**Background**

Fabrication halls build transformers, press frames and ship sections of up to 60 t. They move them by hired crane or on skates, which blocks the hall for hours. They need a driverless, battery-driven flatbed carrier that goes under a load on stands, lifts it hydraulically, takes it away and sets it down. The hall's own fitters will look after it, with ordinary tools. We expect to sell 20 a year.

**Goals**

- Carry 60 t. The load bears on at least 3 m², on a base of up to 3.2 x 1.9 m, and may overhang the ends.
- Pass under loads on existing stands. Their undersides are 720 mm above the floor, and the stands are 2.7 m apart inside. Lift the load at least 20 mm clear, within 10 s.
- Drive at 25 m/min or more on the level, and climb 5% ramps fully loaded.
- Drive lengthwise and sideways, and turn on the spot.
- Run 4 h on a charge, loaded half the time.

**Constraints**

- Length up to 5.0 m; mass up to 10 t, for the hall crane.
- Concrete floors with steps and dips of 20 mm.
- Dust and splashing water: IP54. People walk on the deck and covers.
- ISO 3691-4: it must stop before it reaches a person, including one lying on the floor (200 mm high).
- With a dead battery or pump, it must still be possible to set the load down and tow the carrier away.
- Works cost up to €160,000 each.
- The maker builds special industrial trucks. It has machining, welding, painting and assembly shops, and the usual suppliers of castings, forgings, cut and formed sheet, gears, heat treatment, mouldings, printed parts, electronics, hydraulics and drives.

---

**Getting under 720 mm**

The stands set the layout. The lowered deck must pass below 720 mm, and everything that lifts, steers and drives 60 t has to fit beneath it. I allow 8.3 t for the vehicle, so the floor carries 68.3 t. Over four corners that is 68.3 x 9.81 / 4 = 167 kN each.

One wheel per corner would be simplest, but a 380 x 200 mm press-on polyurethane tyre carries 125 kN at 2 km/h. A larger wheel would use up the height. Two wheels per corner carry 84 kN each, if they share the load. On a 20 mm step a rigid axle would put it all on one tyre, so the axle rocks 3 degrees each way on a 70 mm shaft. With the wheels 800 mm apart, that allows 42 mm between them.

For lifting I consider a second deck on a fixed chassis. Another 20 mm plate of this size adds 1.2 t, and the wheels would still need suspension. Instead, each corner's suspension cylinder does the lifting, with 75 mm of stroke. A 100 mm bore would need 213 bar, more than the 200 bar relief setting. A 125 mm bore needs 136 bar, and I work it at up to 160.

A barrel standing on its lift plate would raise the deck by the 213 mm that now hangs below the plate's top: 903 mm lowered. So the cylinder hangs through the middle of the slewing ring, upside down. Its rod is bolted under the frame and takes the oil, so no hose moves with the lift. The deck is 690 mm high lowered and 765 raised. The cylinder also takes the wheels' side load. Two posts, loose in their bushes, only stop the barrel from turning.

**A frame that is thin over the wheels**

Two box beams run lengthwise, with 20 mm webs under a 20 mm deck, all S355. Between the wheel units the webs are 390 mm deep; over them only 195 mm fits. That shallow section decides the strength. With all 60 t at mid-length, each beam end carries 147 kN. At 0.47 m from the cylinder that gives 69 kN m on a section modulus of about 0.49 million mm³, or 141 MPa. The deck spans 575 mm between webs. At 0.2 MPa, which is 60 t on 3 m², it bends to about 83 MPa, or up to 124 beside the opening over the battery.

Twenty frames a year don't pay for forming tools, so the frame is laser-cut plate, welded upside down on its deck. The 50 mm cylinder seats are flame-cut. Their faces for rod and posts are machined in one plane after welding, because the posts must stand parallel to the rod.

The battery hangs between the beams. Its four modules are 1,116 mm long; at one end they would stretch the 4,434 mm vehicle past 5 m. The end bays hold hydraulics and controls under flush 6 mm covers, so a load can overhang them. They don't carry load.

**Steering without steering motors**

A corner must turn under 17 t. Two 200 mm wide tyres scrub with about 0.7 x 167 kN x 0.05 m = 5.9 kN m. A steering drive on each slewing ring would do it, but the cost limit makes me look at the wheels first. At 1,400 N m each and 400 mm from the axis, driven against each other, they give 2 x 1,400 / 0.19 x 0.4 = 5.9 kN m rated and twice that at peak. That saves four motors and reducers. The price is that turning at a standstill under full load has no margin at rated torque and draws on the peak. An encoder on the ring's gear reads the angle, the wheel brakes hold it, and welded stops end it at 95 degrees. Sideways travel needs 90 degrees and turning on the spot 63.

On a 5% ramp, with 2% rolling resistance, the wheels need 670 kN x 0.07 x 0.19 m / 8 = 1,110 N m each. A 14 N m, 3,000 rpm motor through 120:1 at 84% gives 1,410. Motor and reducer are 565 mm long, and the tyres leave 600 mm between them, so two can't lie end to end. Each lies parallel to the axle, 335 mm away, one ahead and one behind. A 60:1 bought reducer and a 22-34-44 tooth spur train bridge that distance.

The wheel turns on taper roller bearings on a fixed 42CrMo4 spindle, so its weight stays off the gear teeth. At the 90 mm bearing shoulder the spindle sees 84 kN x 110 mm, or 129 MPa from the weight alone, before notch effects and side load. The spindle still bends enough to tilt the wheel gear, so the idler is hobbed with a 0.025 mm crown. The gears are case-hardened 16MnCr5; I estimate 430 MPa at their roots at peak torque, to be tested.

Four like corners and eight like drives also turn 20 vehicles into batches of 80 and 160, which suits plate work, turning and hobbing.

**Power to a corner that turns and lifts**

The barrel fills the ring's middle, which rules out a small slip ring. Each corner's two 15 mm power cores and a control cable roll in a curved trough above the tyres, with a bend of 105 to 116 mm radius. A free length between frame and trough takes up the lift. Hoses end in the open channel between the beams, where a spanner reaches them.

A 12 kW pump gives 30 L/min. Four cylinders rising at 10 mm/s need 29.5. Pilot check valves hold the deck, and a burst valve sits in each rod.

**Seeing a person on the floor**

Four laser scanners hang below the body, one on each side and end. Their plane is 173 mm above the floor with the deck up and 98 with it down, both under 200. They guard 1 m all round; I estimate a 235 mm stop. But stands 2.7 m apart leave 250 mm beside the carrier and would halt it, and a load overhanging by over 1,000 - 235 = 765 mm reaches a person first. So the safety controller switches the fields. At up to 2 m/min lengthwise, side and end fields reach only 200 mm past the carrier's sides, 50 short of the stands; it then stops within 33 mm/s x 0.3 s = 10 mm, and 1 more on the brakes. Sideways and in turns they keep their 1 m, because a load taken off stands is over 250 mm wider than the carrier on each side. With the deck up, the end fields reach 2,750 mm, unless a fitter has entered at the touch panel, before the carrier goes under the load, that nothing will overhang. Nothing checks that entry, so it lapses when the load is set down. A wrong one still endangers people, so sensors that see an overhang must be added. The scanners reach 3 m from 250 mm inside the end, which allows at most 3,000 - 250 - 1,000 = 1,750 mm of overhang; longer loads need scanners that reach further. Beside each outer wheel a wedge of 95 to 150 mm stays in shadow. It can be entered only through the guarded field, so restarting needs a reset button.

**Putting it together, and taking it apart**

The frame is welded, stress-relieved, machined and painted. Each corner is built complete, raised onto its guide posts, and held by eight M16 screws put in from above through a capped hole in the deck. Switchgear, hydraulics and controls follow, then the battery from below.

A corner comes out the same way, downward. For that and for the battery the frame must be on stands or over a pit, which I accept for the low deck. The dowels between axle beam, gear cases and covers carry gear forces, so their holes are reamed together. These parts stay a numbered set, and a spare must be pinned anew. The hall's fitters can't do that, or press on a tyre, with ordinary tools: missed, unless we supply pinned sets and wheels with tyres.

**Check against the brief**

- 60 t: cylinders, frame and tyres meet it by static calculation, at 136 of 160 bar, 141 of 345 MPa and 84 of 125 kN. Fatigue of the frame's welds, and the spindle's notches and side load, must be worked out; the slewing ring's rating is still to be confirmed with its supplier. The margin allows the load's centre to be about 200 mm off lengthwise.
- Bearing area and base: met; the load deck is 3,580 x 2,176 mm.
- Stands: met in size on a level floor, with 30 mm above the lowered deck and 2,418 mm over the lifting rings. A 20 mm step under the front wheels lifts the front end by 20 x 3,370 / 2,340 = 29 mm and just passes; with a 20 mm dip under the rear wheels as well, it would rise 20 + 40 x 1,030 / 2,340 = 38 mm, 8 too many. So a tilt sensor in the controller has the cylinders level the deck as it creeps in at 2 m/min: at 690 + 20 = 710 mm it passes by 10 mm, less up to 6 lengthwise and 3 across for the sensor's 0.1 degrees. The 1 mm left is too little, so a finer sensor is needed. A wheel is up a step after 85 mm, or 2.6 s, in which a cylinder moves 26 mm against the step's 20. Whether they keep pace with the floor is to be tested.
- Lift: met, 45 mm clear in 7.5 s. On the move the deck rides 20 mm below its top, so that a corner can follow a dip; that leaves 25 mm, less what tyres and frame give under load, so clearance on the move is to be tested.
- Speed: met, 29.8 m/min. Ramp: met at rated torque, and at its foot with the 1 m fields. Missed with an overhanging load: on the move the scanners' plane is 173 - 20 = 153 mm up, and a 5% ramp reaches it 153 / 0.05 = 3,060 mm past its foot. With the foot at the front wheels that is 3,060 - 1,030 = 2,030 mm past the carrier's end, so the ramp halts it in the 2,750 mm fields. A shorter field for ramps must be worked out. With the front wheels at the ramp's top, the plane is 153 + 0.05 x 1,030 = 204 mm up at the carrier's end and misses a lying person, whatever the load; the deck must ride lower there.
- All directions: met by calculation; turning at a standstill under 60 t is to be tested.
- Floor steps and dips of 20 mm: axles and cylinders have the travel; following them under load is to be tested. A square step across the whole width is missed from a standstill at 60 t: each leading wheel needs 84 kN x 85 mm = 7.1 kN m about its edge, and peak torque with the rear wheels' push gives 5.3. So the hall's steps are entered in the controller's map, and it crosses them with its body 10 degrees aslant but its wheels square to the step, one corner first. The next corner follows 1,190 x sin 10° = 207 mm later, and a wheel is up after 85. Pushed by six wheels, each of that corner's two then gets 2.8 + 6 x 14.7 x 0.17 / 2 = 10.3 kN m. Its cylinder takes 2 x (7.1 - 2.8) / 0.17 = 51 kN from the side; rod and flange are worked out for 30, and must be recalculated. The corner takes on more load as it climbs, so this too is to be tested. Between stands there is no room for it: aslant, the body takes 2 x (1,100 x cos 10° + 2,100 x sin 10°) = 2,896 mm. A square step there is missed at 60 t; a smaller angle, or wedges on the floor, must be worked out.
- 4 h: to be tested. The battery holds 41 kWh, and I estimate 23 for driving and controls.
- Length: met, 4,434 mm. Mass: to be weighed; I allow 8.3 of the 10 t. Two of the four 4.5 t lifting rings could carry up to 9 t, under a spreader beam; above that, larger ones are needed.
- IP54: to be tested. Stopping before a person: missed with over 1,750 mm of overhang, at a ramp's top, and as a load leaves its stands: it is over 2.7 m wide, so its sides stand out past the narrowed fields, and a person ahead of them isn't seen. Until that is solved, a fitter must drive it out by radio with both sides in sight. With 1,750 mm of overhang the end fields reach 2,750 - 1,750 = 1,000 mm past the middle of the load. The scanner's reach is round, so past the corners of a 2.9 m wide load it is √(3,000² - 1,450²) - 250 - 1,750 = 626 mm, against a 235 mm stop; to be tested with the switched fields, also beside stands. In a turn on the spot such a corner moves √(3,950² + 1,450²) / 1,713 = 2.5 times as fast as the fastest wheel, and needs more than 235 mm; a lower turning speed must be set.
- Walking on it: met on the deck and the plain cover, where a person causes up to about 97 of 355 MPa; the touch panel in the rear cover is to be tested.
- Rescue: lowering is to be tested, towing is missed. Hand valves lower the deck, and a tug's 24 V releases the brakes. But then nothing holds the steering angles, and there is no towing eye: steering locks and an eye must be added. The valves are under the front cover, so a load that overhangs that end blocks them: missed in that case. Lowering valves must be fitted just inside the side wall, behind a sealed flap; those on the valve block lie 400 to 800 mm from it, one behind another. Their place among the wall's fittings and cables, a line from each cylinder and one back to the tank must be worked out.
- €160,000: not costed, which must be done before release. Steering by the wheels, repeated corners and plate work without tooling serve it.

The model below has no lowering valves at the side wall, no steering locks or towing eye, no overhang sensors, no finer tilt sensor, no lower ride over a ramp's top, no way over a square step between stands at 60 t, no scanners for longer overhangs, no field that lets an overhanging load onto a ramp and none that sees a person ahead of a load's sides between stands. These hold up its release, and so do the open sums and the tests of the scanner fields, levelling and the way over steps.

design.py (build123d, millimetres) builds the pieces and their assembly, and ends with product, the parts list, where each made piece names the folder of its shop programs. Its other words: bodies: what moves as one, the first standing still; joins: how the copies of a body hold; joints: a tree, each at 0 in the pose drawn; stops: copies that meet at the end of a range; couples: gears, screws, belts and cables; rolls: how it runs on the floor; cables: drawn only; order: each copy with the way it comes from, and how far; show: about six seconds of the product at work; along: threaded on before the wire is fixed; carries: the load of its use; yearly: how many are made in a year; spec: the ratings, loads, sizes and flows of such a product; drives: what moves each axis; tools: tool points with their payload; tolerances: datums, sizes and fits that matter, by piece. Part 1 of 5:

FILE: design.py
"""Heavy-load AGV for 60 t: a welded deck on four steered twin-wheel units, each on its own lift cylinder."""

import math

from build123d import *


SLIP, PRESS, TIGHT = 0.05, 0.05, 0.1  # off a shaft that slides or runs; on one that is pressed to a shoulder; on one that only its fit holds

# Body. Heights are above the floor, with the deck fully lifted.
LENGTH, WIDTH, CORNER = 4400, 2200, 100
DECK_Z, END_Z, MIDDLE_Z = 765, 285, 240
UNIT_X, UNIT_Y = 1170, 595  # the steering axes
STROKE, STEER, ROCK = 75, 95, 3
ARCH_R, ARCH_Z = 240, 325
BAY_X, NOTCH_X, NOTCH_Z = 1790, 1475, 365  # the end bays begin at BAY_X; the wall's edge steps up toward each arch
DECK_T, SIDE_T, END_T, WEB_T, RIB_T, BULKHEAD_T, FLOOR_T, SEAT_T = 20, 12, 10, 20, 15, 12, 10, 50
UNDER_Z, INSIDE_Y, INSIDE_X = DECK_Z - DECK_T, WIDTH / 2 - SIDE_T, LENGTH / 2 - END_T
BAY_END, FLOOR_Z = BAY_X - BULKHEAD_T, END_Z + FLOOR_T
EDGE_BREAK = 0.4  # ground off the cut edges that a hand meets, before welding and painting

# Two box beams run over the wheel units, and are deepest between them
BEAM_W = UNIT_Y - WEB_T  # clear between a beam's webs, and between the beams
WEB_Z, BELLY_Z, BELLY_X, BELLY_RUN = 550, 355, 600, 100
WEB_YS = [UNIT_Y + side * (BEAM_W + WEB_T) / 2 for side in (-1, 1)]
CHANNEL_Y = WEB_YS[1] + WEB_T / 2
CROSS_X, CROSS_Z, FLANGE_LIP, SLOT_PLAY = BELLY_X - RIB_T, 265, 15, 0.4
SEAT_L, SEAT_NOTCH, SEAT_Z = 830, (130, 90), UNDER_Z - SEAT_T
SEAT_VENTS, SEAT_VENT_D = [(x, y) for x in (-340, -150, 150, 340) for y in (-150, 150)], 9  # they vent the gap to the deck as it is welded
WINDOW, WINDOW_R, WINDOW_Z = (280, 90), 30, 650  # the cable way through every cross plate
WAY_D, WAY_Y, WAY_Z = 80, 995, 635  # the cable way along each side wall
HOSE_WAY_Z, CHARGE_WAY, SHAFT_WAY_D = 660, (-390, 675), 24
LANES = {"rear right": -112, "front right": -72, "pump": -38, "front left": -4, "minus": 36, "plus": 72, "rear left": 112}  # y of the power cables in the windows
CLEAT_Y, CLEAT_T, CLEAT_SCREWS = LANES["rear left"], 30, [(55, -18), (55, 18)]
TRAY_T, TRAY_R, TRAY_Z, TRAY_W, TRAY_L, TRAY_LIP, TRAY_HOLE = 6, 8, 260, 556, 1150, 70, 14.5
TRAY_SCREWS = [(x, y) for x in (-480, -160, 160, 480) for y in (-325, 325)]
BATTERY, BATTERY_PITCH, BATTERY_SCREW_Y, POLE_Y = (270, 510, 300), 282, 200, 190
OPENING, OPENING_R, OPENING_LEDGE, OPENING_LAP = (1040, 500), 15, 30, 20  # in the deck, over the battery's poles and switchgear
OPENING_SCREWS = [(x, y) for x in (-495, -165, 165, 495) for y in (-235, 235)]

# End bay covers
LID_T, GASKET_T, LID_SPACER, LEDGE_W, LID_GAP = 6, 3, (6.4, 12, 2), 35, 2  # the lid is screwed down on its spacers
LEDGE_Z = DECK_Z - LID_T - LID_SPACER[2] - FLOOR_T
LID_SCREWS = [(x, y) for x in (BAY_X + 19, INSIDE_X - 19) for y in (-930, -465, 0, 465, 930)]
HANDLE, HANDLE_X, HANDLE_Y = (190, 34, 18), 1972, 1015  # handles and touch panel lie under the deck's face, clear of a long load
PANEL, PANEL_AT = (150, 270, 40), (1995, 780)
PANEL_RIM, PANEL_SCREWS = (18, 6), [(x, y) for x in (-85, 85) for y in (-145, 145)]
CAP_D = 200  # flush caps over the rod screws

# Fittings on the walls: distance from the wall's middle, and height
LAMP_D, LAMP_Z, SIDE_LAMP_X, END_LAMP_Y, PANEL_HOLE = 96, 472, 1950, 630, 22.5
HOOD, HOOD_AT, HOOD_CUT, RADAR = (122, 118, 16), (1945, 674), 32, (80, 70, 12)
HOOD_SCREWS = [(x, y) for x in (-51, 51) for y in (47, -20)]
STRIP, STRIP_AT, STRIP_BRIDGE, LIGHT = (760, 102, 4), (1190, 624), 24, (712, 56, 20)
STRIP_SCREWS = [(x, y) for x in (-368, 0, 368) for y in (-40, 40)]
RING_Z, RING_THREAD, BOSS_D, BOSS_TAPPED, BOSS_DRILLED = 709, (30, 3.5), 56, 52, 65
KEY_AT, AERIAL_AT = (-1842, 686), (950, 675)
NAME_PLATE, NAME_AT = (132, 105, 1), (1774, 465)
HATCH, HATCH_AT, HATCH_FIXED, HATCH_OPEN = (250, 130, 14), (480, 668), 40, 98  # a flap on a fixed strip
WARNING_PLATE, WARNING_AT = (85, 76, 1), (HATCH_AT[0], 560)
KNUCKLE_R, KNUCKLE_L, KNUCKLE_GAP, HATCH_PIN, HATCH_WALL = 6.5, 90, 1, (3, 5, 40), 4
HATCH_SCREWS, HATCH_MAGNET, HATCH_MAGNET_AT = [(-28, -45), (-28, 45)], (10, 3), (188, 40)  # from the hinge's axis
HATCH_AXIS = (HATCH_AT[0] - HATCH[0] / 2 + HATCH_FIXED + KNUCKLE_R + KNUCKLE_GAP, HATCH_AT[1])
SWITCH_Z, ISOLATOR_X, TOW_AT = 660, -507, (560, 650)  # behind the flap lie the charging socket, the isolator's handle and the tow socket
SERVICE_AT, SERVICE_D, SERVICE_SPAN, SERVICE_SOCKETS = (440, SWITCH_Z), 50, 90, [(0, 0, 30), (0, 23, 12)]
GRIP_AT, GRIP_POT, GRIP_SCREWS, GRIP_SHAFT = (-ISOLATOR_X, SWITCH_Z), (60, 45), [(0, -42), (0, 42)], 12
GRILLE_AT, GRILLE_PITCH, GRILLE_D, SOUNDER_SPAN = (-130, 680), 15, 7, 130
RAIL_W, RAIL_H, RAIL_T, RAIL_Z, RAIL_SCREW, RAIL_LEAD, RAIL_CAP, LEAD_D = 32, 10, 3, 340, 140, 30, 10, 8
RAIL_CAP_SCREWS, RAIL_CAP_SINK = [(-RAIL_CAP / 2, -7), (-RAIL_CAP / 2, 7)], (6, 3.5)  # from the rail's end
SHORT_RAIL, MIDDLE_RAIL, END_RAIL = 590, 820, 955
SHORT_RAIL_X, MIDDLE_RAIL_X, END_RAIL_Y = NOTCH_X + SHORT_RAIL / 2, 40 + MIDDLE_RAIL / 2, 30 + END_RAIL / 2
CORNER_LAND = 1
CORNER_W = round(CORNER * math.sqrt(2) - 2 * CORNER_LAND, 1)
RECESS, RECESS_Z, BOX_T, BOX_DEEP, BUTTON_STEP = (70, 132), 637, 3, 30, 30

# A laser scanner hangs under each end and each side, and looks out under the walls. Its plane is 173 over the floor with the deck up, and 98
# with it down, so it always meets a lying person, whom ISO 3691-4 takes as 200 high
SCANNER, SCANNER_Z, SCANNER_X, SCANNER_Y = (100, 100, 70), 225, 1950, 775
SCANNER_PLUG_Y, SCANNER_PLUG_DOWN, FLOOR_GLAND_X, FLOOR_GLAND = 20, 17, 1830, (16, 1.5)
HANGER_W, HANGER_L, HANGER_SCREWS = 200, 100, [(x, y) for x in (-25, 25) for y in (-147, 147)]

# Wheel unit. Heights are above the floor
TYRE_D, TYRE_W, BAND_D, RIM_D, TRACK = 380, 200, 325, 290, 800
AXLE_Z = TYRE_D / 2
TABLE_Z, TABLE_T, TABLE_X, TABLE_Y, TABLE_NOSE, TABLE_BORE = 375, 40, 175, 280, (270, 170), 160
SLEW_BORE, SLEW_RACE, SLEW_SPIGOT, SLEW_H, SLEW_STEP, SLEW_SINK = 216, 302, 386, 46, 10, 3
SLEW_Z = TABLE_Z + TABLE_T - SLEW_SINK
SLEW_MODULE, SLEW_TEETH, ENCODER_TEETH, SLEW_FACE = 4, 100, 17, 40
ENCODER_AT, ENCODER_NOSE = (SLEW_MODULE * (SLEW_TEETH + ENCODER_TEETH) / 2, 0), 38
ENCODER, ENCODER_PILOT, ENCODER_SHAFT, ENCODER_FLAT, ENCODER_FACE, ENCODER_HUB = (64, 5, 58, 45), 36, 10, 4.5, 20, (26, 12)
ENCODER_SCREWS = [(-26, -26), (26, 26)]
HOME_AT, JUNCTION, JUNCTION_X = (150, -170), (190, 120, 50), -245
JUNCTION_SCREWS = [(-160, -72), (-160, 72)]
PLATE, PLATE_CUT, PLATE_Z = (560, 430, 40), 30, SLEW_Z + SLEW_H + SLEW_STEP - SLEW_SINK
PLATE_TOP = PLATE_Z + PLATE[2]
STOP_D, STOP_H, STOP_R = 50, 35, 240
STOP_ANGLE = round(180 - STEER - 2 * math.degrees(math.asin(STOP_D / 2 / STOP_R)))
LUG_T, LUG_R, LUG_ROOT, LUG_X, HINGE_D, HINGE_L = 40, 70, 220, 93, 70, 290  # the lugs' inner fillets end 3 short of the turntable's bore
LUG_SPOT, END_PLAY = (100, 3), 0.5  # a spot face in each lug takes up 2 of welding error; the beam's play at each thrust ring
LUG_HOLES, LUG_HOLE_D = [(-55, 135), (55, 135)], 9  # they hold it on the welding jig and the boring fixture
KEEPER, KEEPER_SLOT, KEEPER_IN, KEEPER_SCREWS = (100, 46, 10), 10.3, 8, [(-32, 52), (32, 52)]
SKIRT_L, SKIRT_T, SKIRT_Y = 320, 20, 265
ROCKER_D, ROCKER_L, ROCKER_FLAT, ROCKER_FLAT_L = 180, 380, 70, 180
BUSH_D, BUSH_L, BUSH_FLANGE = 80, 55, (100, 10)
THRUST_X = ROCKER_FLAT + BUSH_FLANGE[1] + END_PLAY
THRUST_T = LUG_X + LUG_SPOT[1] - THRUST_X

# The trunk rolls between an inner wall on the turntable and an outer wall under the lift plate, on a liner and under a lid
# Its 15 mm cores turn round at a radius of 116, 7.7 diameters, and its 11 mm core at 105, 9.5 diameters.
TRUNK_D, TRUNK_RADII, TRUNK_BEND, TRUNK_PLUG = 32, (293, 523), 52, (42, 60)  # over its sleeve; with the wheels straight it turns round at the angle TRUNK_BEND
TROUGH_T, LINER_T, TROUGH_LID_T = 3, 1, 6
TROUGH_Z = TABLE_Z + TABLE_T + TROUGH_T  # what the trunk lies on
TROUGH_FLOOR, TROUGH_TRAY, TROUGH_LID = (272, 330, -35, 165), (336, 545, -10, 90), (245, 545, -10, 90)  # radii, and angles from and to
TROUGH_WALLS = {"inner": (275, -20, 160, 33), "outer": (538, *TROUGH_TRAY[2:], PLATE_Z - TROUGH_LID_T - TROUGH_Z + LINER_T)}  # inside radius, from, to, height
TROUGH_TABS, TROUGH_TAB_W, TROUGH_SCREW_R = (25, 90, 125), 30, 235
TROUGH_LID_SCREWS, TROUGH_LID_TAPPED, POST_WAY = [(265, 85), (250, 170), (180, 198)], 13, 84
CLIP_AT, CLIP_D, CLIP_W, CLIP_TAB, CLIP_REACH = (12, 518), TRUNK_D + 6, 15, 2, 28  # a clip under the lid holds the trunk at the trough's mouth
CLIP_SCREW = (CLIP_AT[0], CLIP_AT[1] - CLIP_REACH)

# The lift cylinder is a strut that takes the wheels' side load; the posts only keep its barrel from turning
# 30 kN at the floor put 25 MPa on the wear band, 21 on the gland bush and 152 on the rod; its flange bears 25 kN m before it opens, and gets 21.
# The bush lies over the oil, so it is lined with PTFE and runs dry: it bears 140 MPa, and drags 8 kN under that load.
BORE, BARREL_D, BARREL_FLANGE, BARREL_DOWN, BARREL_FLOOR = 125, 150, (236, 25), 213, 22
BARREL_FILLET, BARREL_CHAMFER = 5, 5.5  # where its wall meets floor and flange; on the lift plate's hole, which clears the fillet
BARREL_MOUTH, MOUTH_ANGLE = (130, 24), 15  # the piston's seal, 127 across, passes the vent hole free, and is then led into the bore
MOUTH_LEAD = round((BARREL_MOUTH[0] - BORE) / 2 / math.tan(math.radians(MOUTH_ANGLE)), 1)
PISTON_H, PISTON_PLAY, PISTON_PILOT, ROD_THREAD, ROD_D = 80, 0.6, (90, 18), 85, 110
ROD_PLAY = 0.1  # as ground; 0.025 of chrome takes up half of it
PISTON_FOOT, FOOT_SLOT = (108, 3), 12
SEAL_GROOVE, BAND_GROOVE = (109.5, 52, 6.3), (122, 7, 40)  # diameter, height above the piston's foot, width
GLAND_NOSE = BARREL_DOWN + BARREL_FLANGE[1] - BARREL_FLOOR - PISTON_H - STROKE
GLAND_T, GLAND_BOSS, GLAND_BUSH, WIPER = 20, (150, 48), (115, 40), (120, 7)
BUSH_TOP = GLAND_BOSS[1] - WIPER[1] - 3
VENT_DOWN, VENT_ANGLE, VENT_D, VENT_GROOVE = 13, 22.5, 5, (126, 8)
ROD_FLANGE, ROD_FILLET, ROD_DOWEL, SPOT_DEEP, ROD_SINK = (190, 36), 5, (12, 30), 2, (26, 18)
PISTON_Z, ROD_Z = PLATE_TOP - BARREL_DOWN + BARREL_FLOOR + STROKE, SEAT_Z + SPOT_DEEP
ROD_L = ROD_Z - PISTON_Z - PISTON_H
SPIGOT_D, OIL_D, OIL_WAY, PORT_DOWN, PORT_FACE, PORT_SPOT = 25, 25, 12, 19, 93, 30
PIPE_D, PIPE_L, PIPE_STUD, PIPE_RELIEF, PIPE_FLATS = 28, 260, 16, (18, 4), (24, 218, 238)  # flats: across, from, to
PIPE_SEAL, BURST_L, ROD_TAPPED = (21.5, 28.7, 2.3), 16, 35
G12, G14 = (20.955, 1.814), (13.157, 1.337)  # ISO 228 G1/2 and G1/4: diameter, pitch
PORT_DRILL = {G12: 19, G14: 11.8}
POST_X, POST_D, POST_PLAY, POST_L, POST_FLANGE, POST_NECK, POST_BUSH = 325, 70, 0.6, 160, (130, 16), 3, (80, 45)
BLOCK_W, BLOCK_H, BLOCK_NOSE, BLOCK_TAIL, BLOCK_FOOT, BLOCK_WAY = 124, 80, 60, 132, 35, 74
BLOCK_SCREWS = [(x, y) for x in (-113, -78) for y in (-43, 43)]
BLOCK_DOWELS, BLOCK_SLOT = [(-113, 0), (-78, 0)], (13, 10 + SLIP, 22)  # the first stands in a slot along their line, so any block fits any plate
SENSOR_AT, SENSOR, SENSOR_LANE, ANCHOR_H = (-225, 140), (60, 60, 55), 667, 20  # the stroke sensor's wire is out 105 with the deck up, and 30 with it down

# Wheel drive. z runs outward along the axle from the gear case's back, x toward the motor
MODULE, WHEEL_TEETH, IDLER_TEETH, PINION_TEETH, REDUCER_RATIO = 5, 44, 34, 22, 60
GEAR_Z, GEAR_FACE, GEAR_PILOT, BACKLASH, WASHER_T = 30, 50, 6, 0.25, 6
# Under 60 t the spindle tilts the wheel gear 1.3 mrad. Its roots then bear 250 MPa at rated torque and 430 at peak, of 600; 360 and 550 if the idler had no crown.
CROWN = 0.025  # on each flank of the idler, as it is hobbed; the teeth are drawn straight
IDLER_X = MODULE * (WHEEL_TEETH + IDLER_TEETH) / 2
MOTOR_X = IDLER_X + MODULE * (IDLER_TEETH + PINION_TEETH) / 2
CASE_X, CASE_H, CASE_R, CASE_T, CASE_BACK, CASE_REBATE, COVER_T = (-150, 425), 254, 15, 84, 25, 8, 20
POCKET_R, POCKET_H, POCKET_X, POCKET_CORNER = 118, 194, 407, 20
COVER_SCREWS = [(x, side * y) for x, y in ((-118, 95), (110, 112), (255, 112), (400, 112)) for side in (-1, 1)]
# The dowels of case and cover carry the gears' forces, so none has play. The spindles swell the beam's ends, so they are shrunk in first.
# A beam, its two cases and their covers are then screwed together, on the spindles and on setting plugs in the seats of idler pin and seal;
# the dowel holes are drilled and reamed through each pair, with extended tools, and the five are numbered as a set, parted, washed and painted.
COVER_DOWELS, COVER_DOWEL_DEEP = [(-120, -60), (330, 112)], 20
CASE_DOWEL_R, CASE_DOWEL_D, HEAD_SINK = 75, 16, (20, 13)
GEAR_CIRCLE, GEAR_SINK, GEAR_PIN, GEAR_PIN_DEEP = 162, (18, 11), (7, 12, 40), 25  # 1.2 tooth depths of rim stay over every hole
SKIRT_H = round(TABLE_Z - AXLE_Z - CASE_H / 2 / math.cos(math.radians(ROCK)) - SKIRT_Y * math.tan(math.radians(ROCK)), 1)
IDLER_PIN, IDLER_IN, IDLER_HUB, NEEDLE_D, NEEDLE_W = 50, (20, 14), 80, 62, 25  # two needle bearings NK 50/25
IDLER_BORE = NEEDLE_D - PRESS
REDUCER, REDUCER_PILOT, REDUCER_SHAFT, REDUCER_SPLINE = (142, 20, 130, 190), 130, 50, (8, 36, 42, 7)  # ISO 14
MOTOR_FRAME, MOTOR_PILOT, MOTOR_D, MOTOR_L, BRAKE_L, CODER, MOTOR_SHAFT, MOTOR_KEY = 130, 110, 124, 260, 70, (100, 45), 22, (6, 13.8)
DRIVER, DRIVER_SOCKET, MOTOR_SOCKET_D = (80, 40, 170), (80, -50), 26  # the driver on the motor's back; its sockets' height and place
PLUG_D, HUB_SEAL = 52, (220, 15)
SPINDLE_D, SPINDLE_IN, NUT_THREAD = 120, 125, 65
INNER_BEARING, INNER_Z = (90, 140, 32), 100  # ISO 355 32018
OUTER_BEARING, OUTER_Z = (70, 110, 31), 215  # ISO 355 33014
CUP_SEATS = INNER_BEARING[1] - PRESS, OUTER_BEARING[1] - PRESS
HUB_D, HUB_WAY, HUB_Z, HUB_END, HUB_CAP = 190, 196, GEAR_Z + GEAR_FACE, 265, (12, 14, 8)
TYRE_Z = (TRACK - TYRE_W - ROCKER_L) / 2
WHEEL_WEB, WHEEL_RECESS, WHEEL_RELIEF, WHEEL_HOLE = 25, 236, (240, 65), 76
WHEEL_CLOSURE = 0.1  # the pressed-on tyre closes the wheel's bore by this much, so it comes off the hub's pilot
HUB_PILOT_D, HUB_PILOT_Z = HUB_D - WHEEL_CLOSURE - SLIP, TYRE_Z + WHEEL_RELIEF[1]

# Hydraulic bay (+x) and control bay (-x): distance from the vehicle's middle, and y
VALVE_BLOCK, VALVE_BLOCK_AT, STATION_PITCH = (270, 495, 90), (2010, 495), 135
VALVE_X, TRANSDUCER_X, ACCUMULATOR_X, SERVICE_DOWN = -95, 20, 100, 30
ACCUMULATOR, SEAT_VALVE = (125, 135, 50), (55, 55, 35)  # the shell's diameter, height and shoulder; its valve's height, and the reach of coil and knob
GALLERIES, GALLERY_SLANT = {"P": (11, 48), "T": (-11, 72)}, 9  # x from the valves, and depth; the valves' ports slant down to them
VALVE_PORTS = {"P": (10.4, 1.25), "T": (-10.4, 1.25), "A": (0, -7.55)}  # ISO 4401 size 03
VALVE_SCREWS = [(-15.5, -20.25), (-16.25, 20.25), (16.25, 20.25), (15.5, -20.25)]  # ISO 4401 size 03
VALVE_BLOCK_SCREWS = [(x, y) for x in (-40, 60) for y in (-STATION_PITCH, STATION_PITCH)]
LOWERING_H, HOLDING_H, VALVE_BODY, FITTING_L, ELBOW, TRANSDUCER_L = 40, 60, (47, 66, 48), 28, (30, 0, 25), 48
VALVE_STACK, STACK_BOLT_L = LOWERING_H + HOLDING_H, 150
PACK_AT, PACK_BASE, TANK, PUMP_MOTOR, MOUNT = (1975, -590), (280, 780, 8), (220, 380, 250), (190, 380), (40, 25)
PACK_MOUNTS = [(x, y) for x in (-125, 125) for y in (-360, 360)]
BOARD, BOARD_AT, SPACER_H = (160, 100, 1.6), (1930, 20), 12
BOARD_HOLES = [(x, y) for x in (-75, 0, 75) for y in (-45, 45)]
BOARD_BOX, BOARD_BOX_FLOOR, BOARD_LID_T, DRAIN_AT = (200, 130, 60), 8, 6, (1840, -140)
BOARD_BOX_SCREWS = [(x, y) for x in (-93, 93) for y in (-58, 58)]
PLUG_XS, PLUG_Y = [side * (14 + 16 * k) for side in (-1, 1) for k in range(4)[::side]], 40
COIL_PLUGS, SENSOR_PLUGS = [(x, -PLUG_Y) for x in PLUG_XS], [(x, PLUG_Y) for x in PLUG_XS[4:]]
SUPPLY_PLUG, BUS_PLUG = [(x, PLUG_Y) for x in PLUG_XS[:2]]
EAR, EAR_T, SOCKET_H = 12, 5, 10
IO_BOX, IO_AT, IO_ROW = (350, 60, 40), (2120, 0), 16
IO_SOCKETS = [(22 * (k - (IO_ROW - 1) / 2), y, 14) for y in (-15, 15) for k in range(IO_ROW)]
BRANCHES = ("rear right", "front right", "rear left", "front left", "pump")
CONTACTOR = [(-32, 0, 24), (32, 0, 34), (0, 0, 10)]
FUSED = {"front box": (LANES["front right"], 15), "rear box": (-20, 50), "valves": (-60, 50), "network": (-110, 15)}  # 24 V outlets of the fuse block
SCANNER_NAMES = ("rear", "right", "front", "left")
CONTROLS = {  # length, width and height; place; sockets on top: along, across, diameter
    "Radio receiver": ((120, 110, 60), (1940, -900), [(-30, -35, 14), (30, 0, 14), (0, -35, 14)]),
    "Controller": ((240, 150, 90), (1940, -640), [(-90, 0, 14), (-30, 0, 14), (30, 0, 14), (90, -45, 14), (-64, 45, 14)]),
    "Network switch": ((150, 60, 40), (2070, -740), [(24 * k - 60, 0, 14) for k in range(6)]),
    "Safety controller": ((140, 110, 110), (1940, -370), [(-48, 0, 14), (-16, 0, 14), (16, 0, 14), (48, 0, 14), (-16, 35, 14), (-48, 35, 14), (-48, -35, 14)]),
    "Brake relay": ((100, 70, 90), (2060, -370), [(-30, 0, 14), (0, 0, 16), (30, 0, 16), (-15, 22, 14)]),
    "Valve relay": ((100, 70, 90), (2060, -530), [(30, 0, 14), (0, 0, 14), (-30, 0, 14)]),
    "Fuse block": ((340, 140, 80), (1930, 0), [*[(LANES[name], -30, TRUNK_D) for name in BRANCHES], (150, 50, 24), (150, 15, 24), (-150, -30, 14), (-150, 10, 14),
                                               (150, -20, 16), (150, -50, 16), (-100, 50, 16), (-140, 50, 16), *[(*spot, 14) for spot in FUSED.values()]]),
    "Plus contactor": ((110, 65, 110), (1990, 330), CONTACTOR),
    "Minus contactor": ((110, 65, 110), (2060, 330), CONTACTOR),
    "Converter": ((130, 200, 70), (1940, 620), [(-40, -50, 16), (0, -80, 16), (40, -70, 16), (-40, 40, 12), (0, 40, 12)]),
}

# Over the battery, on the web of the left beam, at SWITCH_Z
SWITCHGEAR = {  # length, width and height; x; sockets: along, up, diameter
    "Main fuse": ((160, 70, 55), -200, [(-45, 0, 24), (45, 0, 24)]),
    "Charge contactor": ((110, 100, 70), 0, [(-25, 32, 30), (25, 32, 30), (35, 0, 10)]),
    "Battery manager": ((200, 100, 55), 250, [*[(24 * k - 36, -32, 14) for k in range(4)], (-70, 0, 24), (70, 0, 24), (0, 0, 14), (0, 32, 10), (-30, 0, 12), (40, 32, 12)]),
}
ISOLATOR, ISOLATOR_FLANGE = (100, 100, 270), 130
ISOLATOR_SCREWS = [(x, y) for x in (-57, 57) for y in (-57, 57)]
ISOLATOR_SOCKETS = {  # the way that it faces along x; y and z in the vehicle; diameter
    "plus in": (1, LANES["plus"], SWITCH_Z, 24), "minus in": (1, LANES["minus"], SWITCH_Z, 24), "charge": (1, 100, SWITCH_Z + 32, 30),
    "plus": (-1, LANES["plus"], WAY_Z, 34), "minus": (-1, LANES["minus"], WAY_Z, 34), "converter": (-1, 95, SWITCH_Z, 14),
}

# The test load
MAT, LOAD, LOAD_AT, LOAD_EDGE = (1700, 2120, 25), (1400, 2900, 870), (965, 50), 45
TOP_LOAD, TOP_LOAD_AT = (970, 1800, 380), (-95, 570)
MAT_X = 855

# Screws: pitch, clearance hole, socket head's diameter, key
METRIC = {3: (0.5, 3.4, 5.5, 2.5), 4: (0.7, 4.5, 7, 3), 5: (0.8, 5.5, 8.5, 4), 6: (1, 6.6, 10, 5), 8: (1.25, 9, 13, 6),
          10: (1.5, 11, 16, 8), 12: (1.75, 13.5, 18, 10), 16: (2, 17.5, 24, 14)}
DRILL_POINT = math.tan(math.radians(20)) / 2  # the length of a 140 degree point, in diameters
UP, DOWN = (Align.CENTER, Align.CENTER, Align.MIN), (Align.CENTER, Align.CENTER, Align.MAX)


def polar(radius, angle):
    return radius * math.cos(math.radians(angle)), radius * math.sin(math.radians(angle))


def bolt_circle(diameter, count, start=0):
    return [polar(diameter / 2, start + 360 * k / count) for k in range(count)]


def around(centre, points):
    return [(centre[0] + x, centre[1] + y) for x, y in points]


def both(x, y):
    return [(-x, y), (x, y)]


def from_below(points):
    """The same points on a level that looks down."""
    return [(x, -y) for x, y in points]


INNER_RING_SCREWS, OUTER_RING_SCREWS = bolt_circle(256, 16, 11.25), bolt_circle(346, 16, 11.25)
ROD_CIRCLE = 152
GLAND_SCREWS, ROD_SCREWS, POST_SCREWS = bolt_circle(210, 8), bolt_circle(ROD_CIRCLE, 8, 22.5), bolt_circle(102, 4, 45)
ROD_DOWEL_AT, TROUGH_SCREWS = (0, -ROD_CIRCLE / 2), [polar(TROUGH_SCREW_R, angle) for angle in TROUGH_TABS]
HOME_HOLES = [HOME_AT, (-HOME_AT[0], -HOME_AT[1])]  # for a lift plate on the right, and on the left
TROUGH_LID_THREADS = [p for screw in TROUGH_LID_SCREWS for p in both(*screw)]  # likewise
CASE_SCREWS, GEAR_SCREWS, WHEEL_SCREWS = bolt_circle(2 * CASE_DOWEL_R, 6, 30), bolt_circle(GEAR_CIRCLE, 8), bolt_circle(146, 8)
REDUCER_SCREWS, MOTOR_SCREWS = bolt_circle(165, 4, 45), bolt_circle(145, 4, 45)
CASE_DOWELS, GEAR_PINS = both(CASE_DOWEL_R, 0), [p for side in (-1, 1) for p in both(*polar(GEAR_CIRCLE / 2, side * 22.5))]
TABLE_STOPS = [polar(STOP_R, side * STOP_ANGLE) for side in (-1, 1)]
PLATE_SCREWS = [(side * (POST_X + x), y) for side in (1, -1) for x, y in BLOCK_SCREWS]
PLATE_DOWELS = [(side * (POST_X + x), y) for side in (1, -1) for x, y in BLOCK_DOWELS]
SEAT_SCREWS = [p for x in (POST_X, -POST_X) for p in around((x, 0), POST_SCREWS)]
GRILLE = around(GRILLE_AT, [(GRILLE_PITCH * (i - 2.5), GRILLE_PITCH * (j - 2.5)) for i in range(6) for j in range(6)])
SOUNDER_SCREWS = around(GRILLE_AT, both(SOUNDER_SPAN / 2, 0))
SIDE_RAILS = [(SHORT_RAIL_X, SHORT_RAIL), (MIDDLE_RAIL_X, MIDDLE_RAIL)]
END_RAILS = [(END_RAIL_Y, END_RAIL)]
BATTERY_XS = [BATTERY_PITCH * (k - 1.5) for k in range(4)]
BATTERY_SCREWS = [(x, y) for x in BATTERY_XS for y in (-BATTERY_SCREW_Y, BATTERY_SCREW_Y)]


def rail_screws(rails):
    return [p for middle, length in rails for end in (-1, 1) for p in both(middle + end * (length / 2 - RAIL_SCREW), RAIL_Z)]


def rail_cap_screws(rails):
    return [p for middle, length in rails for end in (-1, 1) for x, y in RAIL_CAP_SCREWS for p in both(middle + end * (length / 2 + x), RAIL_Z + y)]


def rail_leads(rails):
    return [p for middle, length in rails for p in both(middle + length / 2 - RAIL_LEAD, RAIL_Z)]


def ears(size, at):
    return [(at[0], at[1] + end * (size[0] / 2 + EAR)) for end in (-1, 1)]


# Tapped holes by thread size. The control bay's floor is the other's turned half round, so its y is reversed.
SIDE_THREADS = {5: rail_screws(SIDE_RAILS) + [p for at in both(*STRIP_AT) for p in around(at, STRIP_SCREWS)],
                4: [p for at in both(*HOOD_AT) for p in around(at, HOOD_SCREWS)], 3: rail_cap_screws(SIDE_RAILS)}
END_THREADS = {5: rail_screws(END_RAILS), 3: rail_cap_screws(END_RAILS)}
CONTROL_EARS = [p for size, at, _ in CONTROLS.values() for p in ears(size, at)]
BAY_EARS, SCANNER_EARS, HANGER_THREADS = ears(IO_BOX, IO_AT), ears(SCANNER, (0, 0)), around((SCANNER_X, 0), HANGER_SCREWS)
CONTROL_THREADS = {6: from_below(CONTROL_EARS) + BAY_EARS, 8: HANGER_THREADS}
PUMP_THREADS = {6: BAY_EARS + ears(BOARD_BOX, BOARD_AT), 8: around(PACK_AT, PACK_MOUNTS) + HANGER_THREADS, 10: around(VALVE_BLOCK_AT, VALVE_BLOCK_SCREWS)}
FLOOR_GLANDS = [(FLOOR_GLAND_X, side * SCANNER_PLUG_Y) for side in (-1, 1)]
SWITCH_THREADS = [p for size, x, _ in SWITCHGEAR.values() for p in around((x, SWITCH_Z), both(size[0] / 2 + EAR, 0))] + around((ISOLATOR_X, SWITCH_Z), ISOLATOR_SCREWS)
CLEAT_THREADS = [p for x, z in CLEAT_SCREWS for p in both(CLEAT_Y + x, WAY_Z + z)]


# ---- Features that many pieces share

def level(z, up=True):
    """A plane at height z that looks up, or down with y reversed."""
    return Plane((0, 0, z), (1, 0, 0), (0, 0, 1 if up else -1))


def section(*corners):
    """Half section of a turned piece from corners (diameter, z) or (diameter, z, chamfer)."""
    spots, points = [Vector(c[0] / 2, c[1]) for c in corners], []
    for k, corner in enumerate(corners):
        here, beside = spots[k], (spots[k - 1], spots[(k + 1) % len(spots)])
        points += [here + (other - here).normalized() * corner[2] for other in beside] if len(corner) > 2 else [here]
    return Plane.XZ * Face(Wire.make_polygon(points))


def tube(bore, outside, z0, z1, edge=0):
    edges = (edge,) if edge else ()
    return section((bore, z0, *(edges if bore else ())), (outside, z0, *edges), (outside, z1, *edges), (bore, z1, *(edges if bore else ())))


def holes(plane, points, diameter, depth, mouth=0):
    """Holes from a face inward; mouth is the diameter of a 90 degree countersink or lead-in."""
    with Locations(plane), Locations(*points):
        Cylinder(diameter / 2, depth, align=DOWN, mode=Mode.SUBTRACT)
        if mouth:
            Cone(diameter / 2, mouth / 2, (mouth - diameter) / 2, align=DOWN, mode=Mode.SUBTRACT)


def drilled_depth(size, depth):
    return depth + 3 * METRIC[size][0]


def tapped(plane, points, size, depth):
    """Blind threads, with the tap drill three pitches deeper."""
    holes(plane, points, size - METRIC[size][0], drilled_depth(size, depth))
    holes(plane, points, size, depth)


def countersunk(plane, points, size, depth):
    holes(plane, points, METRIC[size][1], depth, 2.24 * size)


def rims(plate):
    """A flat plate's outline on both of its faces."""
    return [edge for face in plate.faces().filter_by(Plane.XY) for edge in face.outer_wire().edges()]


def gear_outline(module, teeth):
    """Involute spur gear, 20 degrees, with a tooth on +x and the root fillet that the hob's rounded tip leaves."""
    pitch, angle, deep, nose = module * teeth / 2, math.radians(20), 1.25 * module, 0.2 * module
    base, tip, root = pitch * math.cos(angle), pitch + module, pitch - deep
    involute = lambda a: math.tan(a) - a
    thick = (math.pi * module / 2 - BACKLASH) / 2 / pitch
    land = math.pi / teeth - thick - (deep * math.tan(angle) + nose * math.tan(math.pi / 4 - angle / 2)) / pitch
    fillet_points = []
    for slope in map(math.radians, (0, 20, 40, 55, 64, 70)):
        run = (deep - nose) * math.tan(slope)
        x, y = run + nose * math.sin(slope), root + nose - nose * math.cos(slope)
        fillet_points.append((math.hypot(x, y), math.pi / teeth - land - math.atan(x / y) + run / pitch))
    foot = fillet_points[-1][0]
    flank = [fillet_points[-1]] + [(r, thick + involute(angle) - involute(math.acos(base / r))) for r in (foot + (tip - foot) * f for f in (0.1, 0.25, 0.5, 0.75, 1))]
    edges = []
    for k in range(teeth):
        spot = lambda r, half, side=1: Vector(*polar(r, 360 * k / teeth + side * math.degrees(half)))
        edges += [Edge.make_spline([spot(*point, side) for point in curve]) for curve in (fillet_points, flank) for side in (-1, 1)]
        edges.append(Edge.make_three_point_arc(spot(*flank[-1], -1), spot(tip, 0), spot(*flank[-1])))
        edges.append(Edge.make_three_point_arc(*[spot(root, math.pi / teeth + side * land) for side in (-1, 0, 1)]))
    return Face(Wire(edges))


def key_bar(key, z0, z1, mode):
    """A DIN 6885 key or its keyway on +x: key is its width, and its height over the axis."""
    with Locations((key[1] / 2, 0, z0)):
        Box(key[1], key[0], z1 - z0, align=UP, mode=mode)


def splined(size, z0, z1, mode, play=0):
    """An ISO 14 straight-sided spline, centred on its bore."""
    count, bore, outside, width = size
    with BuildSketch(mode=Mode.PRIVATE) as spline:
        with PolarLocations(outside / 2, count):
            Rectangle(outside / 2, width - play)
        Circle(outside / 2 - 6 * play, mode=Mode.INTERSECT)
        Circle((bore - play) / 2)
    extrude(level(z0) * spline.sketch, z1 - z0, dir=(0, 0, 1), mode=mode)


# ---- Frame: plates lie on z = 0, and an upright plate's y is its height in the vehicle

def make_deck():
    with BuildPart() as deck:
        with BuildSketch():
            Rectangle(2 * BAY_X, 2 * INSIDE_Y)
            with GridLocations(2 * UNIT_X, 2 * UNIT_Y, 2, 2):
                Circle(CAP_D / 2, mode=Mode.SUBTRACT)
            RectangleRounded(*OPENING, OPENING_R, mode=Mode.SUBTRACT)
        extrude(amount=DECK_T)
        chamfer(deck.edges().group_by(Axis.Z)[-1], EDGE_BREAK)
    return deck.part


def make_battery_ledge():
    with BuildPart() as ledge:
        with BuildSketch():
            RectangleRounded(*[size + 2 * OPENING_LAP for size in OPENING], OPENING_R)
            RectangleRounded(*[size - 2 * OPENING_LEDGE for size in OPENING], OPENING_R, mode=Mode.SUBTRACT)
        extrude(amount=FLOOR_T)
        holes(level(FLOOR_T), OPENING_SCREWS, 8, FLOOR_T)
    return ledge.part


def make_battery_cover():
    with BuildPart() as cover:
        with BuildSketch():
            RectangleRounded(*[size - 2 * LID_GAP for size in OPENING], OPENING_R - LID_GAP)
        extrude(amount=DECK_T)
        chamfer(rims(cover), EDGE_BREAK)
        countersunk(level(DECK_T), OPENING_SCREWS, 8, DECK_T)
    return cover.part


def side_wall_outline(left):
    end, rail = LENGTH / 2 - CORNER, RAIL_Z - RAIL_W / 2
    edge = [(UNIT_X - ARCH_R, MIDDLE_Z), (UNIT_X - ARCH_R, ARCH_Z), (UNIT_X, NOTCH_Z), (NOTCH_X, NOTCH_Z), (NOTCH_X, rail),
            (BAY_END, rail), (BAY_END, END_Z), (end, END_Z), (end, DECK_Z)]
    with BuildSketch() as wall:
        Polygon(*edge, *[(-x, z) for x, z in reversed(edge)], align=None)
        with Locations(*both(UNIT_X, ARCH_Z)):
            Circle(ARCH_R, mode=Mode.SUBTRACT)
        fillet([v for v in wall.vertices() if abs(v.Y - MIDDLE_Z) < 1 or abs(v.Y - NOTCH_Z) < 1 and abs(v.X) < NOTCH_X - 1], 20)
        with Locations(*both(*STRIP_AT)):
            RectangleRounded(LIGHT[0] + 2, LIGHT[1] + 2, 4, mode=Mode.SUBTRACT)
        with Locations(*both(UNIT_X, RING_Z)):
            Circle((BOSS_D + SLOT_PLAY) / 2, mode=Mode.SUBTRACT)
        with Locations(*both(SIDE_LAMP_X, LAMP_Z), *both(*HOOD_AT), TOW_AT if left else KEY_AT):
            Circle(PANEL_HOLE / 2, mode=Mode.SUBTRACT)
        if left:
            for centre, diameter in ((SERVICE_AT, SERVICE_D), (GRIP_AT, GRIP_POT[0])):
                with Locations(centre):
                    Circle(diameter / 2 + 0.5, mode=Mode.SUBTRACT)
    return wall.sketch


def side_wall_holes(left):
    """Tapped holes by size, and plain holes by diameter."""
    at_hatch = around(HATCH_AXIS, HATCH_SCREWS) + around(GRIP_AT, GRIP_SCREWS) + around(SERVICE_AT, [(0, -SERVICE_SPAN / 2), (0, SERVICE_SPAN / 2)])
    threads = SIDE_THREADS | {5: SIDE_THREADS[5] + (at_hatch if left else SOUNDER_SCREWS)}
    return threads, {LEAD_D: rail_leads(SIDE_RAILS)}


def side_wall(left):
    with BuildPart() as wall:
        extrude(side_wall_outline(left), SIDE_T, dir=(0, 0, 1))
        chamfer(rims(wall), EDGE_BREAK)
        for kind in side_wall_holes(left):
            for diameter, points in kind.items():
                holes(level(SIDE_T), points, diameter, SIDE_T)
    return wall.part


def make_right_wall():
    with BuildPart() as wall:
        add(side_wall(left=False))
        holes(level(SIDE_T), GRILLE, GRILLE_D, SIDE_T, GRILLE_D + 2 * EDGE_BREAK)
    return wall.part


def make_left_wall():
    return side_wall(left=True)


def make_end_wall():
    with BuildPart() as wall:
        with BuildSketch():
            with Locations((0, (DECK_Z + END_Z) / 2)):
                Rectangle(WIDTH - 2 * CORNER, DECK_Z - END_Z)
            with Locations(*both(END_LAMP_Y, LAMP_Z), AERIAL_AT):
                Circle(PANEL_HOLE / 2, mode=Mode.SUBTRACT)
        extrude(amount=END_T)
        chamfer(rims(wall), EDGE_BREAK)
        for size, points in END_THREADS.items():
            holes(level(END_T), points, size, END_T)
        holes(level(END_T), rail_leads(END_RAILS), LEAD_D, END_T)
    return wall.part


def make_corner_plate():
    """Its outer face lies on z = 0; the bevels meet the square ends of the walls."""
    with BuildPart() as plate:
        with Locations((0, (DECK_Z + END_Z) / 2)):
            Box(CORNER_W, DECK_Z - END_Z, END_T, align=UP)
        chamfer(plate.edges().filter_by(Axis.Y).group_by(Axis.Z)[-1], END_T - CORNER_LAND)
        with BuildSketch():
            with Locations((0, RECESS_Z)):
                RectangleRounded(*RECESS, 6)
        extrude(amount=END_T, mode=Mode.SUBTRACT)
        outer, *_, inner = plate.edges().group_by(Axis.Z)
        chamfer([*outer, *[edge for edge in inner if edge.length < CORNER_W]], EDGE_BREAK)
    return plate.part


def channel(width, height, thickness, radius):
    """Section of a bent U, open upward, with its outer width and height."""
    with BuildSketch() as bent:
        with Locations((0, height)):
            RectangleRounded(width, 2 * height, radius + thickness)
            RectangleRounded(width - 2 * thickness, 2 * (height - thickness), radius, mode=Mode.SUBTRACT)
        Rectangle(width, height, align=(Align.CENTER, Align.MIN), mode=Mode.INTERSECT)
    return bent.sketch


BOX_SIZE, BOX_RELIEF = (RECESS[0] + 4 * BOX_T, RECESS[1] + 4 * BOX_T), 2 * BOX_T + 0.5


def make_stop_box():
    """Its four corners are welded shut as it goes into the corner plate"""
    wide, high = BOX_SIZE
    with BuildPart() as box:
        extrude(Plane.XZ * channel(wide, BOX_DEEP, BOX_T, BOX_T), high / 2 - BOX_RELIEF, both=True)
        extrude(Plane.YZ * channel(high, BOX_DEEP, BOX_T, BOX_T), wide / 2 - BOX_RELIEF, both=True)
        holes(level(BOX_T), [(0, -BUTTON_STEP), (0, BUTTON_STEP)], PANEL_HOLE, BOX_T)
    return box.part


def make_beam_web():
    edge = [(BELLY_X, BELLY_Z), (BELLY_X + BELLY_RUN, WEB_Z), (BAY_END, WEB_Z), (BAY_END, UNDER_Z)]
    with BuildPart() as web:
        with BuildSketch():
            Polygon(*edge, *[(-x, z) for x, z in reversed(edge)], align=None)
            with Locations(*both(UNIT_X, HOSE_WAY_Z), CHARGE_WAY):
                Circle(WAY_D / 2, mode=Mode.SUBTRACT)
            with Locations((ISOLATOR_X, SWITCH_Z)):
                Circle(SHAFT_WAY_D / 2, mode=Mode.SUBTRACT)
        extrude(amount=WEB_T)
    return web.part


def make_switch_web():
    with BuildPart() as web:
        add(make_beam_web())
        holes(level(WEB_T), SWITCH_THREADS, 6, WEB_T)
    return web.part


FLANGE_THREADS = {12: [(x, y - UNIT_Y) for x, y in TRAY_SCREWS if y > 0], 8: [(y, x + SCANNER_Y - UNIT_Y) for x, y in HANGER_SCREWS]}


def make_beam_flange():
    with BuildPart() as flange:
        Box(2 * CROSS_X, BEAM_W + 2 * WEB_T + 2 * FLANGE_LIP, RIB_T, align=UP)
        for size, points in FLANGE_THREADS.items():
            holes(level(RIB_T), points, size, RIB_T)
    return flange.part

def cross_plate(bottom):
    """A plate from wall to wall, with the three cable ways."""
    with BuildSketch() as plate:
        with Locations((0, (UNDER_Z + bottom) / 2)):
            Rectangle(2 * INSIDE_Y, UNDER_Z - bottom)
        with Locations((0, WINDOW_Z)):
            RectangleRounded(*WINDOW, WINDOW_R, mode=Mode.SUBTRACT)
        with Locations(*both(WAY_Y, WAY_Z)):
            Circle(WAY_D / 2, mode=Mode.SUBTRACT)
    return plate.sketch


def make_cross_member():
    with BuildPart() as member:
        extrude(cross_plate(CROSS_Z), RIB_T)
        with Locations(*[p for y in WEB_YS for p in both(y, (UNDER_Z + BELLY_Z) / 2)]):
            Box(WEB_T + SLOT_PLAY, UNDER_Z - BELLY_Z, RIB_T, align=UP, mode=Mode.SUBTRACT)
        chamfer(member.edges().group_by(Axis.Y)[0].filter_by(Axis.X), EDGE_BREAK)
    return member.part


def make_bulkhead():
    with BuildPart() as bulkhead:
        extrude(cross_plate(END_Z), BULKHEAD_T)
        chamfer(bulkhead.edges().group_by(Axis.Y)[0].filter_by(Axis.X), EDGE_BREAK)
    return bulkhead.part


def make_diaphragm():
    with BuildPart() as plate:
        with BuildSketch():
            with Locations((0, (UNDER_Z + WEB_Z) / 2)):
                Rectangle(BEAM_W, UNDER_Z - WEB_Z)
            with Locations((0, WINDOW_Z)):
                RectangleRounded(*WINDOW, WINDOW_R, mode=Mode.SUBTRACT)
        extrude(amount=RIB_T)
    return plate.part


def make_channel_diaphragm():
    with BuildPart() as plate:
        add(make_diaphragm())
        holes(level(RIB_T), CLEAT_THREADS, 8, RIB_T)
    return plate.part


def make_outrigger():
    with BuildPart() as plate:
        with BuildSketch():
            with Locations(((CHANNEL_Y + INSIDE_Y) / 2, (UNDER_Z + WEB_Z) / 2)):
                Rectangle(INSIDE_Y - CHANNEL_Y, UNDER_Z - WEB_Z)
            with Locations((WAY_Y, WAY_Z)):
                Circle(WAY_D / 2, mode=Mode.SUBTRACT)
        extrude(amount=RIB_T)
    return plate.part


POSTS = both(POST_X, 0)
SPOT_FACES = [((0, 0), ROD_FLANGE[0] + 4), *[(post, POST_FLANGE[0] + 4) for post in POSTS]]
POST_SPIGOT, POST_PILOT, POST_TAPPED, SENSOR_TAPPED, DOWEL_HOLE = 15, 26, 27, 14, (13, 22)
SENSOR_SCREWS = around(SENSOR_AT, both(SENSOR[0] / 2 + EAR, 0))


def seat_outline():
    with BuildSketch() as seat:
        Rectangle(SEAT_L, BEAM_W - 2 * SEAT_NOTCH[1])
        Rectangle(SEAT_L - 2 * SEAT_NOTCH[0], BEAM_W)
    return seat.sketch


def make_cylinder_seat():
    """Its spot faces, cut in one plane on the welded frame, hold rod and posts parallel."""
    under, faced = level(0, False), level(SPOT_DEEP, False)
    with BuildPart() as seat:
        extrude(seat_outline(), SEAT_T)
        holes(under, SEAT_VENTS, SEAT_VENT_D, SEAT_T)
        for centre, diameter in SPOT_FACES:
            holes(under, [centre], diameter, SPOT_DEEP)
        holes(faced, [(0, 0)], SPIGOT_D, SEAT_T, SPIGOT_D + 2)
        holes(faced, POSTS, SPIGOT_D, POST_PILOT, SPIGOT_D + 2)
        holes(faced, from_below([ROD_DOWEL_AT]), *DOWEL_HOLE)
        holes(faced, ROD_SCREWS, METRIC[16][1], SEAT_T)
        holes(level(SEAT_T), ROD_SCREWS, *ROD_SINK)
        tapped(faced, SEAT_SCREWS, 12, POST_TAPPED)
        tapped(under, from_below(SENSOR_SCREWS), 6, SENSOR_TAPPED)
    return seat.part


BOSS_L = WIDTH / 2 - CHANNEL_Y


def make_ring_boss():
    """It ties the wall to the beam; tapped M30 for a lifting eye bolt."""
    with BuildPart() as boss:
        revolve(tube(0, BOSS_D, -BOSS_L, 0, 1), Axis.Z)
        holes(level(0), [(0, 0)], RING_THREAD[0] - RING_THREAD[1], BOSS_DRILLED)
        holes(level(0), [(0, 0)], RING_THREAD[0], BOSS_TAPPED)
    return boss.part


def bay_outline(inset):
    """An end bay in plan, inset from its walls."""
    x0, x1, y = BAY_X + inset, INSIDE_X - inset, INSIDE_Y - inset
    across = (LENGTH + WIDTH) / 2 - CORNER - (END_T + inset) * math.sqrt(2)
    return Face(Wire.make_polygon([(x0, -y), (across - y, -y), (x1, x1 - across), (x1, across - x1), (across - y, y), (x0, y)]))


def bay_floor(openings):
    with BuildPart() as floor:
        extrude(bay_outline(0), FLOOR_T)
        for size, points in openings.items():
            holes(level(0, False), from_below(points), size, FLOOR_T, size + 2 * EDGE_BREAK)
    return floor.part


def make_control_floor():
    return bay_floor(CONTROL_THREADS | {FLOOR_GLAND[0]: FLOOR_GLANDS})


def make_pump_floor():
    return bay_floor(PUMP_THREADS | {FLOOR_GLAND[0]: FLOOR_GLANDS, G14[0]: [DRAIN_AT]})


def make_ledge():
    with BuildPart() as ledge:
        extrude(bay_outline(0), FLOOR_T)
        extrude(bay_outline(LEDGE_W), FLOOR_T, mode=Mode.SUBTRACT)
        holes(level(FLOOR_T), LID_SCREWS, 6, FLOOR_T)
    return ledge.part


def make_lid_gasket():
    with BuildPart() as gasket:
        extrude(bay_outline(LID_GAP + 6), GASKET_T)
        extrude(bay_outline(LEDGE_W), GASKET_T, mode=Mode.SUBTRACT)
        holes(level(GASKET_T), LID_SCREWS, LID_SPACER[1] + 0.5, GASKET_T)
    return gasket.part


def lid(panel):
    with BuildPart() as cover:
        extrude(bay_outline(LID_GAP), LID_T)
        with BuildSketch():
            with Locations((HANDLE_X, -HANDLE_Y), (HANDLE_X, HANDLE_Y)):
                RectangleRounded(*HANDLE[:2], 4)
            if panel:
                with Locations(PANEL_AT):
                    RectangleRounded(*PANEL[:2], 4)
        extrude(amount=LID_T, mode=Mode.SUBTRACT)
        chamfer(cover.edges().filter_by(Plane.XY), EDGE_BREAK)
        countersunk(level(LID_T), LID_SCREWS, 6, LID_T)
        if panel:
            countersunk(level(LID_T), around(PANEL_AT, PANEL_SCREWS), 4, LID_T)
    return cover.part


def make_control_lid():
    return lid(panel=True)


def make_pump_lid():
    return lid(panel=False)


def make_deck_cap():
    with BuildPart() as cap:
        Cylinder(CAP_D / 2 - 1, DECK_T, align=UP)
        countersunk(level(DECK_T), [(0, 0)], 6, DECK_T)
    return cap.part


TRAY_H, HANGER_H = BELLY_Z - RIB_T - TRAY_Z, {"end": END_Z - SCANNER_Z, "side": BELLY_Z - RIB_T - SCANNER_Z}


def hat(length, width, height, lip_screws, lip_hole):
    """A bent hat section along x that hangs by its lips; its underside is z = 0."""
    out, top, t = width / 2, height, TRAY_T
    half = [(out, 0), (out, top - t), (out + TRAY_LIP, top - t), (out + TRAY_LIP, top), (out - t, top), (out - t, t)]
    with BuildPart() as bent:
        with BuildSketch(Plane.YZ) as profile:
            Polygon(*half, *[(-y, z) for y, z in reversed(half)], align=None)
            for corners, radius in (((half[0], half[4]), TRAY_R + t), ((half[1], half[5]), TRAY_R)):
                fillet([v for v in profile.vertices() if (round(abs(v.X), 3), round(v.Y, 3)) in corners], radius)
        extrude(amount=length / 2, both=True)
        chamfer([edge for axis in (Axis.X, Axis.Y) for end in (0, -1) for edge in bent.edges().group_by(axis)[end]], EDGE_BREAK)
        holes(level(top), lip_screws, lip_hole, t)
    return bent.part


def make_battery_tray():
    """It hangs under the two beams."""
    with BuildPart() as tray:
        add(hat(TRAY_L, TRAY_W, TRAY_H, TRAY_SCREWS, TRAY_HOLE))
        holes(level(TRAY_T), BATTERY_SCREWS, METRIC[10][1], TRAY_T)
    return tray.part


HANGER_HOLE = 10


def hanger(which):
    with BuildPart() as bracket:
        add(hat(HANGER_L, HANGER_W, HANGER_H[which], HANGER_SCREWS, HANGER_HOLE))
        holes(level(TRAY_T), SCANNER_EARS, 6, TRAY_T)
    return bracket.part


def make_end_hanger():
    """It holds a scanner under a bay's floor."""
    return hanger("end")


def make_side_hanger():
    """It holds a scanner under a beam's flange."""
    return hanger("side")


# ---- Fittings on the walls: z = 0 is the wall's face

def rail_holes(length):
    return both(length / 2 - RAIL_SCREW, 0), [(length / 2 - RAIL_LEAD, 0)]


def rail_cap_holes(length):
    return [p for x, y in RAIL_CAP_SCREWS for p in both(length / 2 + x, y)]


def rail(length):
    screws, lead = rail_holes(length)
    with BuildPart() as bar:
        Box(length, RAIL_W, RAIL_H, align=UP)
        with Locations((0, 0, RAIL_T)):
            Box(length, RAIL_W - 2 * RAIL_T, RAIL_H, align=UP, mode=Mode.SUBTRACT)
        holes(level(RAIL_T), screws, METRIC[5][1], RAIL_T)
        holes(level(RAIL_T), lead, LEAD_D, RAIL_T)
        holes(level(RAIL_T), rail_cap_holes(length), METRIC[3][1], RAIL_T)
    return bar.part


def make_short_rail():
    return rail(SHORT_RAIL)


def make_middle_rail():
    return rail(MIDDLE_RAIL)


def make_end_rail():
    return rail(END_RAIL)


def make_light_frame():
    with BuildPart() as frame:
        with BuildSketch():
            RectangleRounded(*STRIP[:2], 4)
            RectangleRounded(LIGHT[0] + 0.2, LIGHT[1] + 0.2, 4, mode=Mode.SUBTRACT)
            Rectangle(STRIP_BRIDGE, STRIP[1])
        extrude(amount=STRIP[2])
        holes(level(STRIP[2]), STRIP_SCREWS, METRIC[5][1], STRIP[2])
    return frame.part


def make_sensor_hood():
    wide, high, deep = HOOD
    with BuildPart() as hood:
        with BuildSketch() as shield:
            Rectangle(wide, high)
            chamfer(shield.vertices().group_by(Axis.Y)[0], HOOD_CUT)
            chamfer(shield.vertices().group_by(Axis.Y)[-1], 7)
            fillet(shield.vertices(), 6)
        extrude(amount=deep)
        chamfer(hood.edges().group_by(Axis.Z)[-1], 1.5)
        Box(RADAR[0] + 0.6, RADAR[1] + 0.6, RADAR[2], align=UP, mode=Mode.SUBTRACT)
        holes(level(deep), HOOD_SCREWS, METRIC[4][1], deep)
        holes(level(deep), HOOD_SCREWS, 8, 4)
    return hood.part


def sign(size):
    with BuildPart() as plate:
        with BuildSketch():
            RectangleRounded(*size[:2], 5)
        extrude(amount=size[2])
    return plate.part


def make_name_plate():
    return sign(NAME_PLATE)


def make_warning_plate():
    return sign(WARNING_PLATE)


KNUCKLE = Plane((0, 0, HATCH[2] - KNUCKLE_R), (1, 0, 0), (0, 1, 0))  # on the hinge's axis, along it
FLAP_X = (KNUCKLE_R + KNUCKLE_GAP, HATCH[0] - HATCH_FIXED - KNUCKLE_R - KNUCKLE_GAP)


def knuckle(way, length):
    """A round-ended tongue from the axis toward +x (way 1) or -x."""
    with Locations(KNUCKLE):
        Cylinder(KNUCKLE_R, length)
        with Locations((way * (FLAP_X[0] + 1) / 2, 0)):
            Box(FLAP_X[0] + 1, 2 * KNUCKLE_R, length)


def make_hatch_hinge():
    """Its edge stops the open flap."""
    _, high, thick = HATCH
    with BuildPart() as hinge:
        with BuildSketch() as strip:
            with Locations((-FLAP_X[0] - HATCH_FIXED / 2, 0)):
                Rectangle(HATCH_FIXED, high)
            fillet(strip.vertices().group_by(Axis.X)[0], 4)
        extrude(amount=thick)
        knuckle(-1, high)
        Box(2 * FLAP_X[0], KNUCKLE_L + 1, thick, align=UP, mode=Mode.SUBTRACT)
        holes(KNUCKLE.offset(high / 2), [(0, 0)], HATCH_PIN[1], high)
        holes(level(thick), HATCH_SCREWS, METRIC[5][1], thick)
        holes(level(thick), HATCH_SCREWS, 10, 6)
    return hinge.part
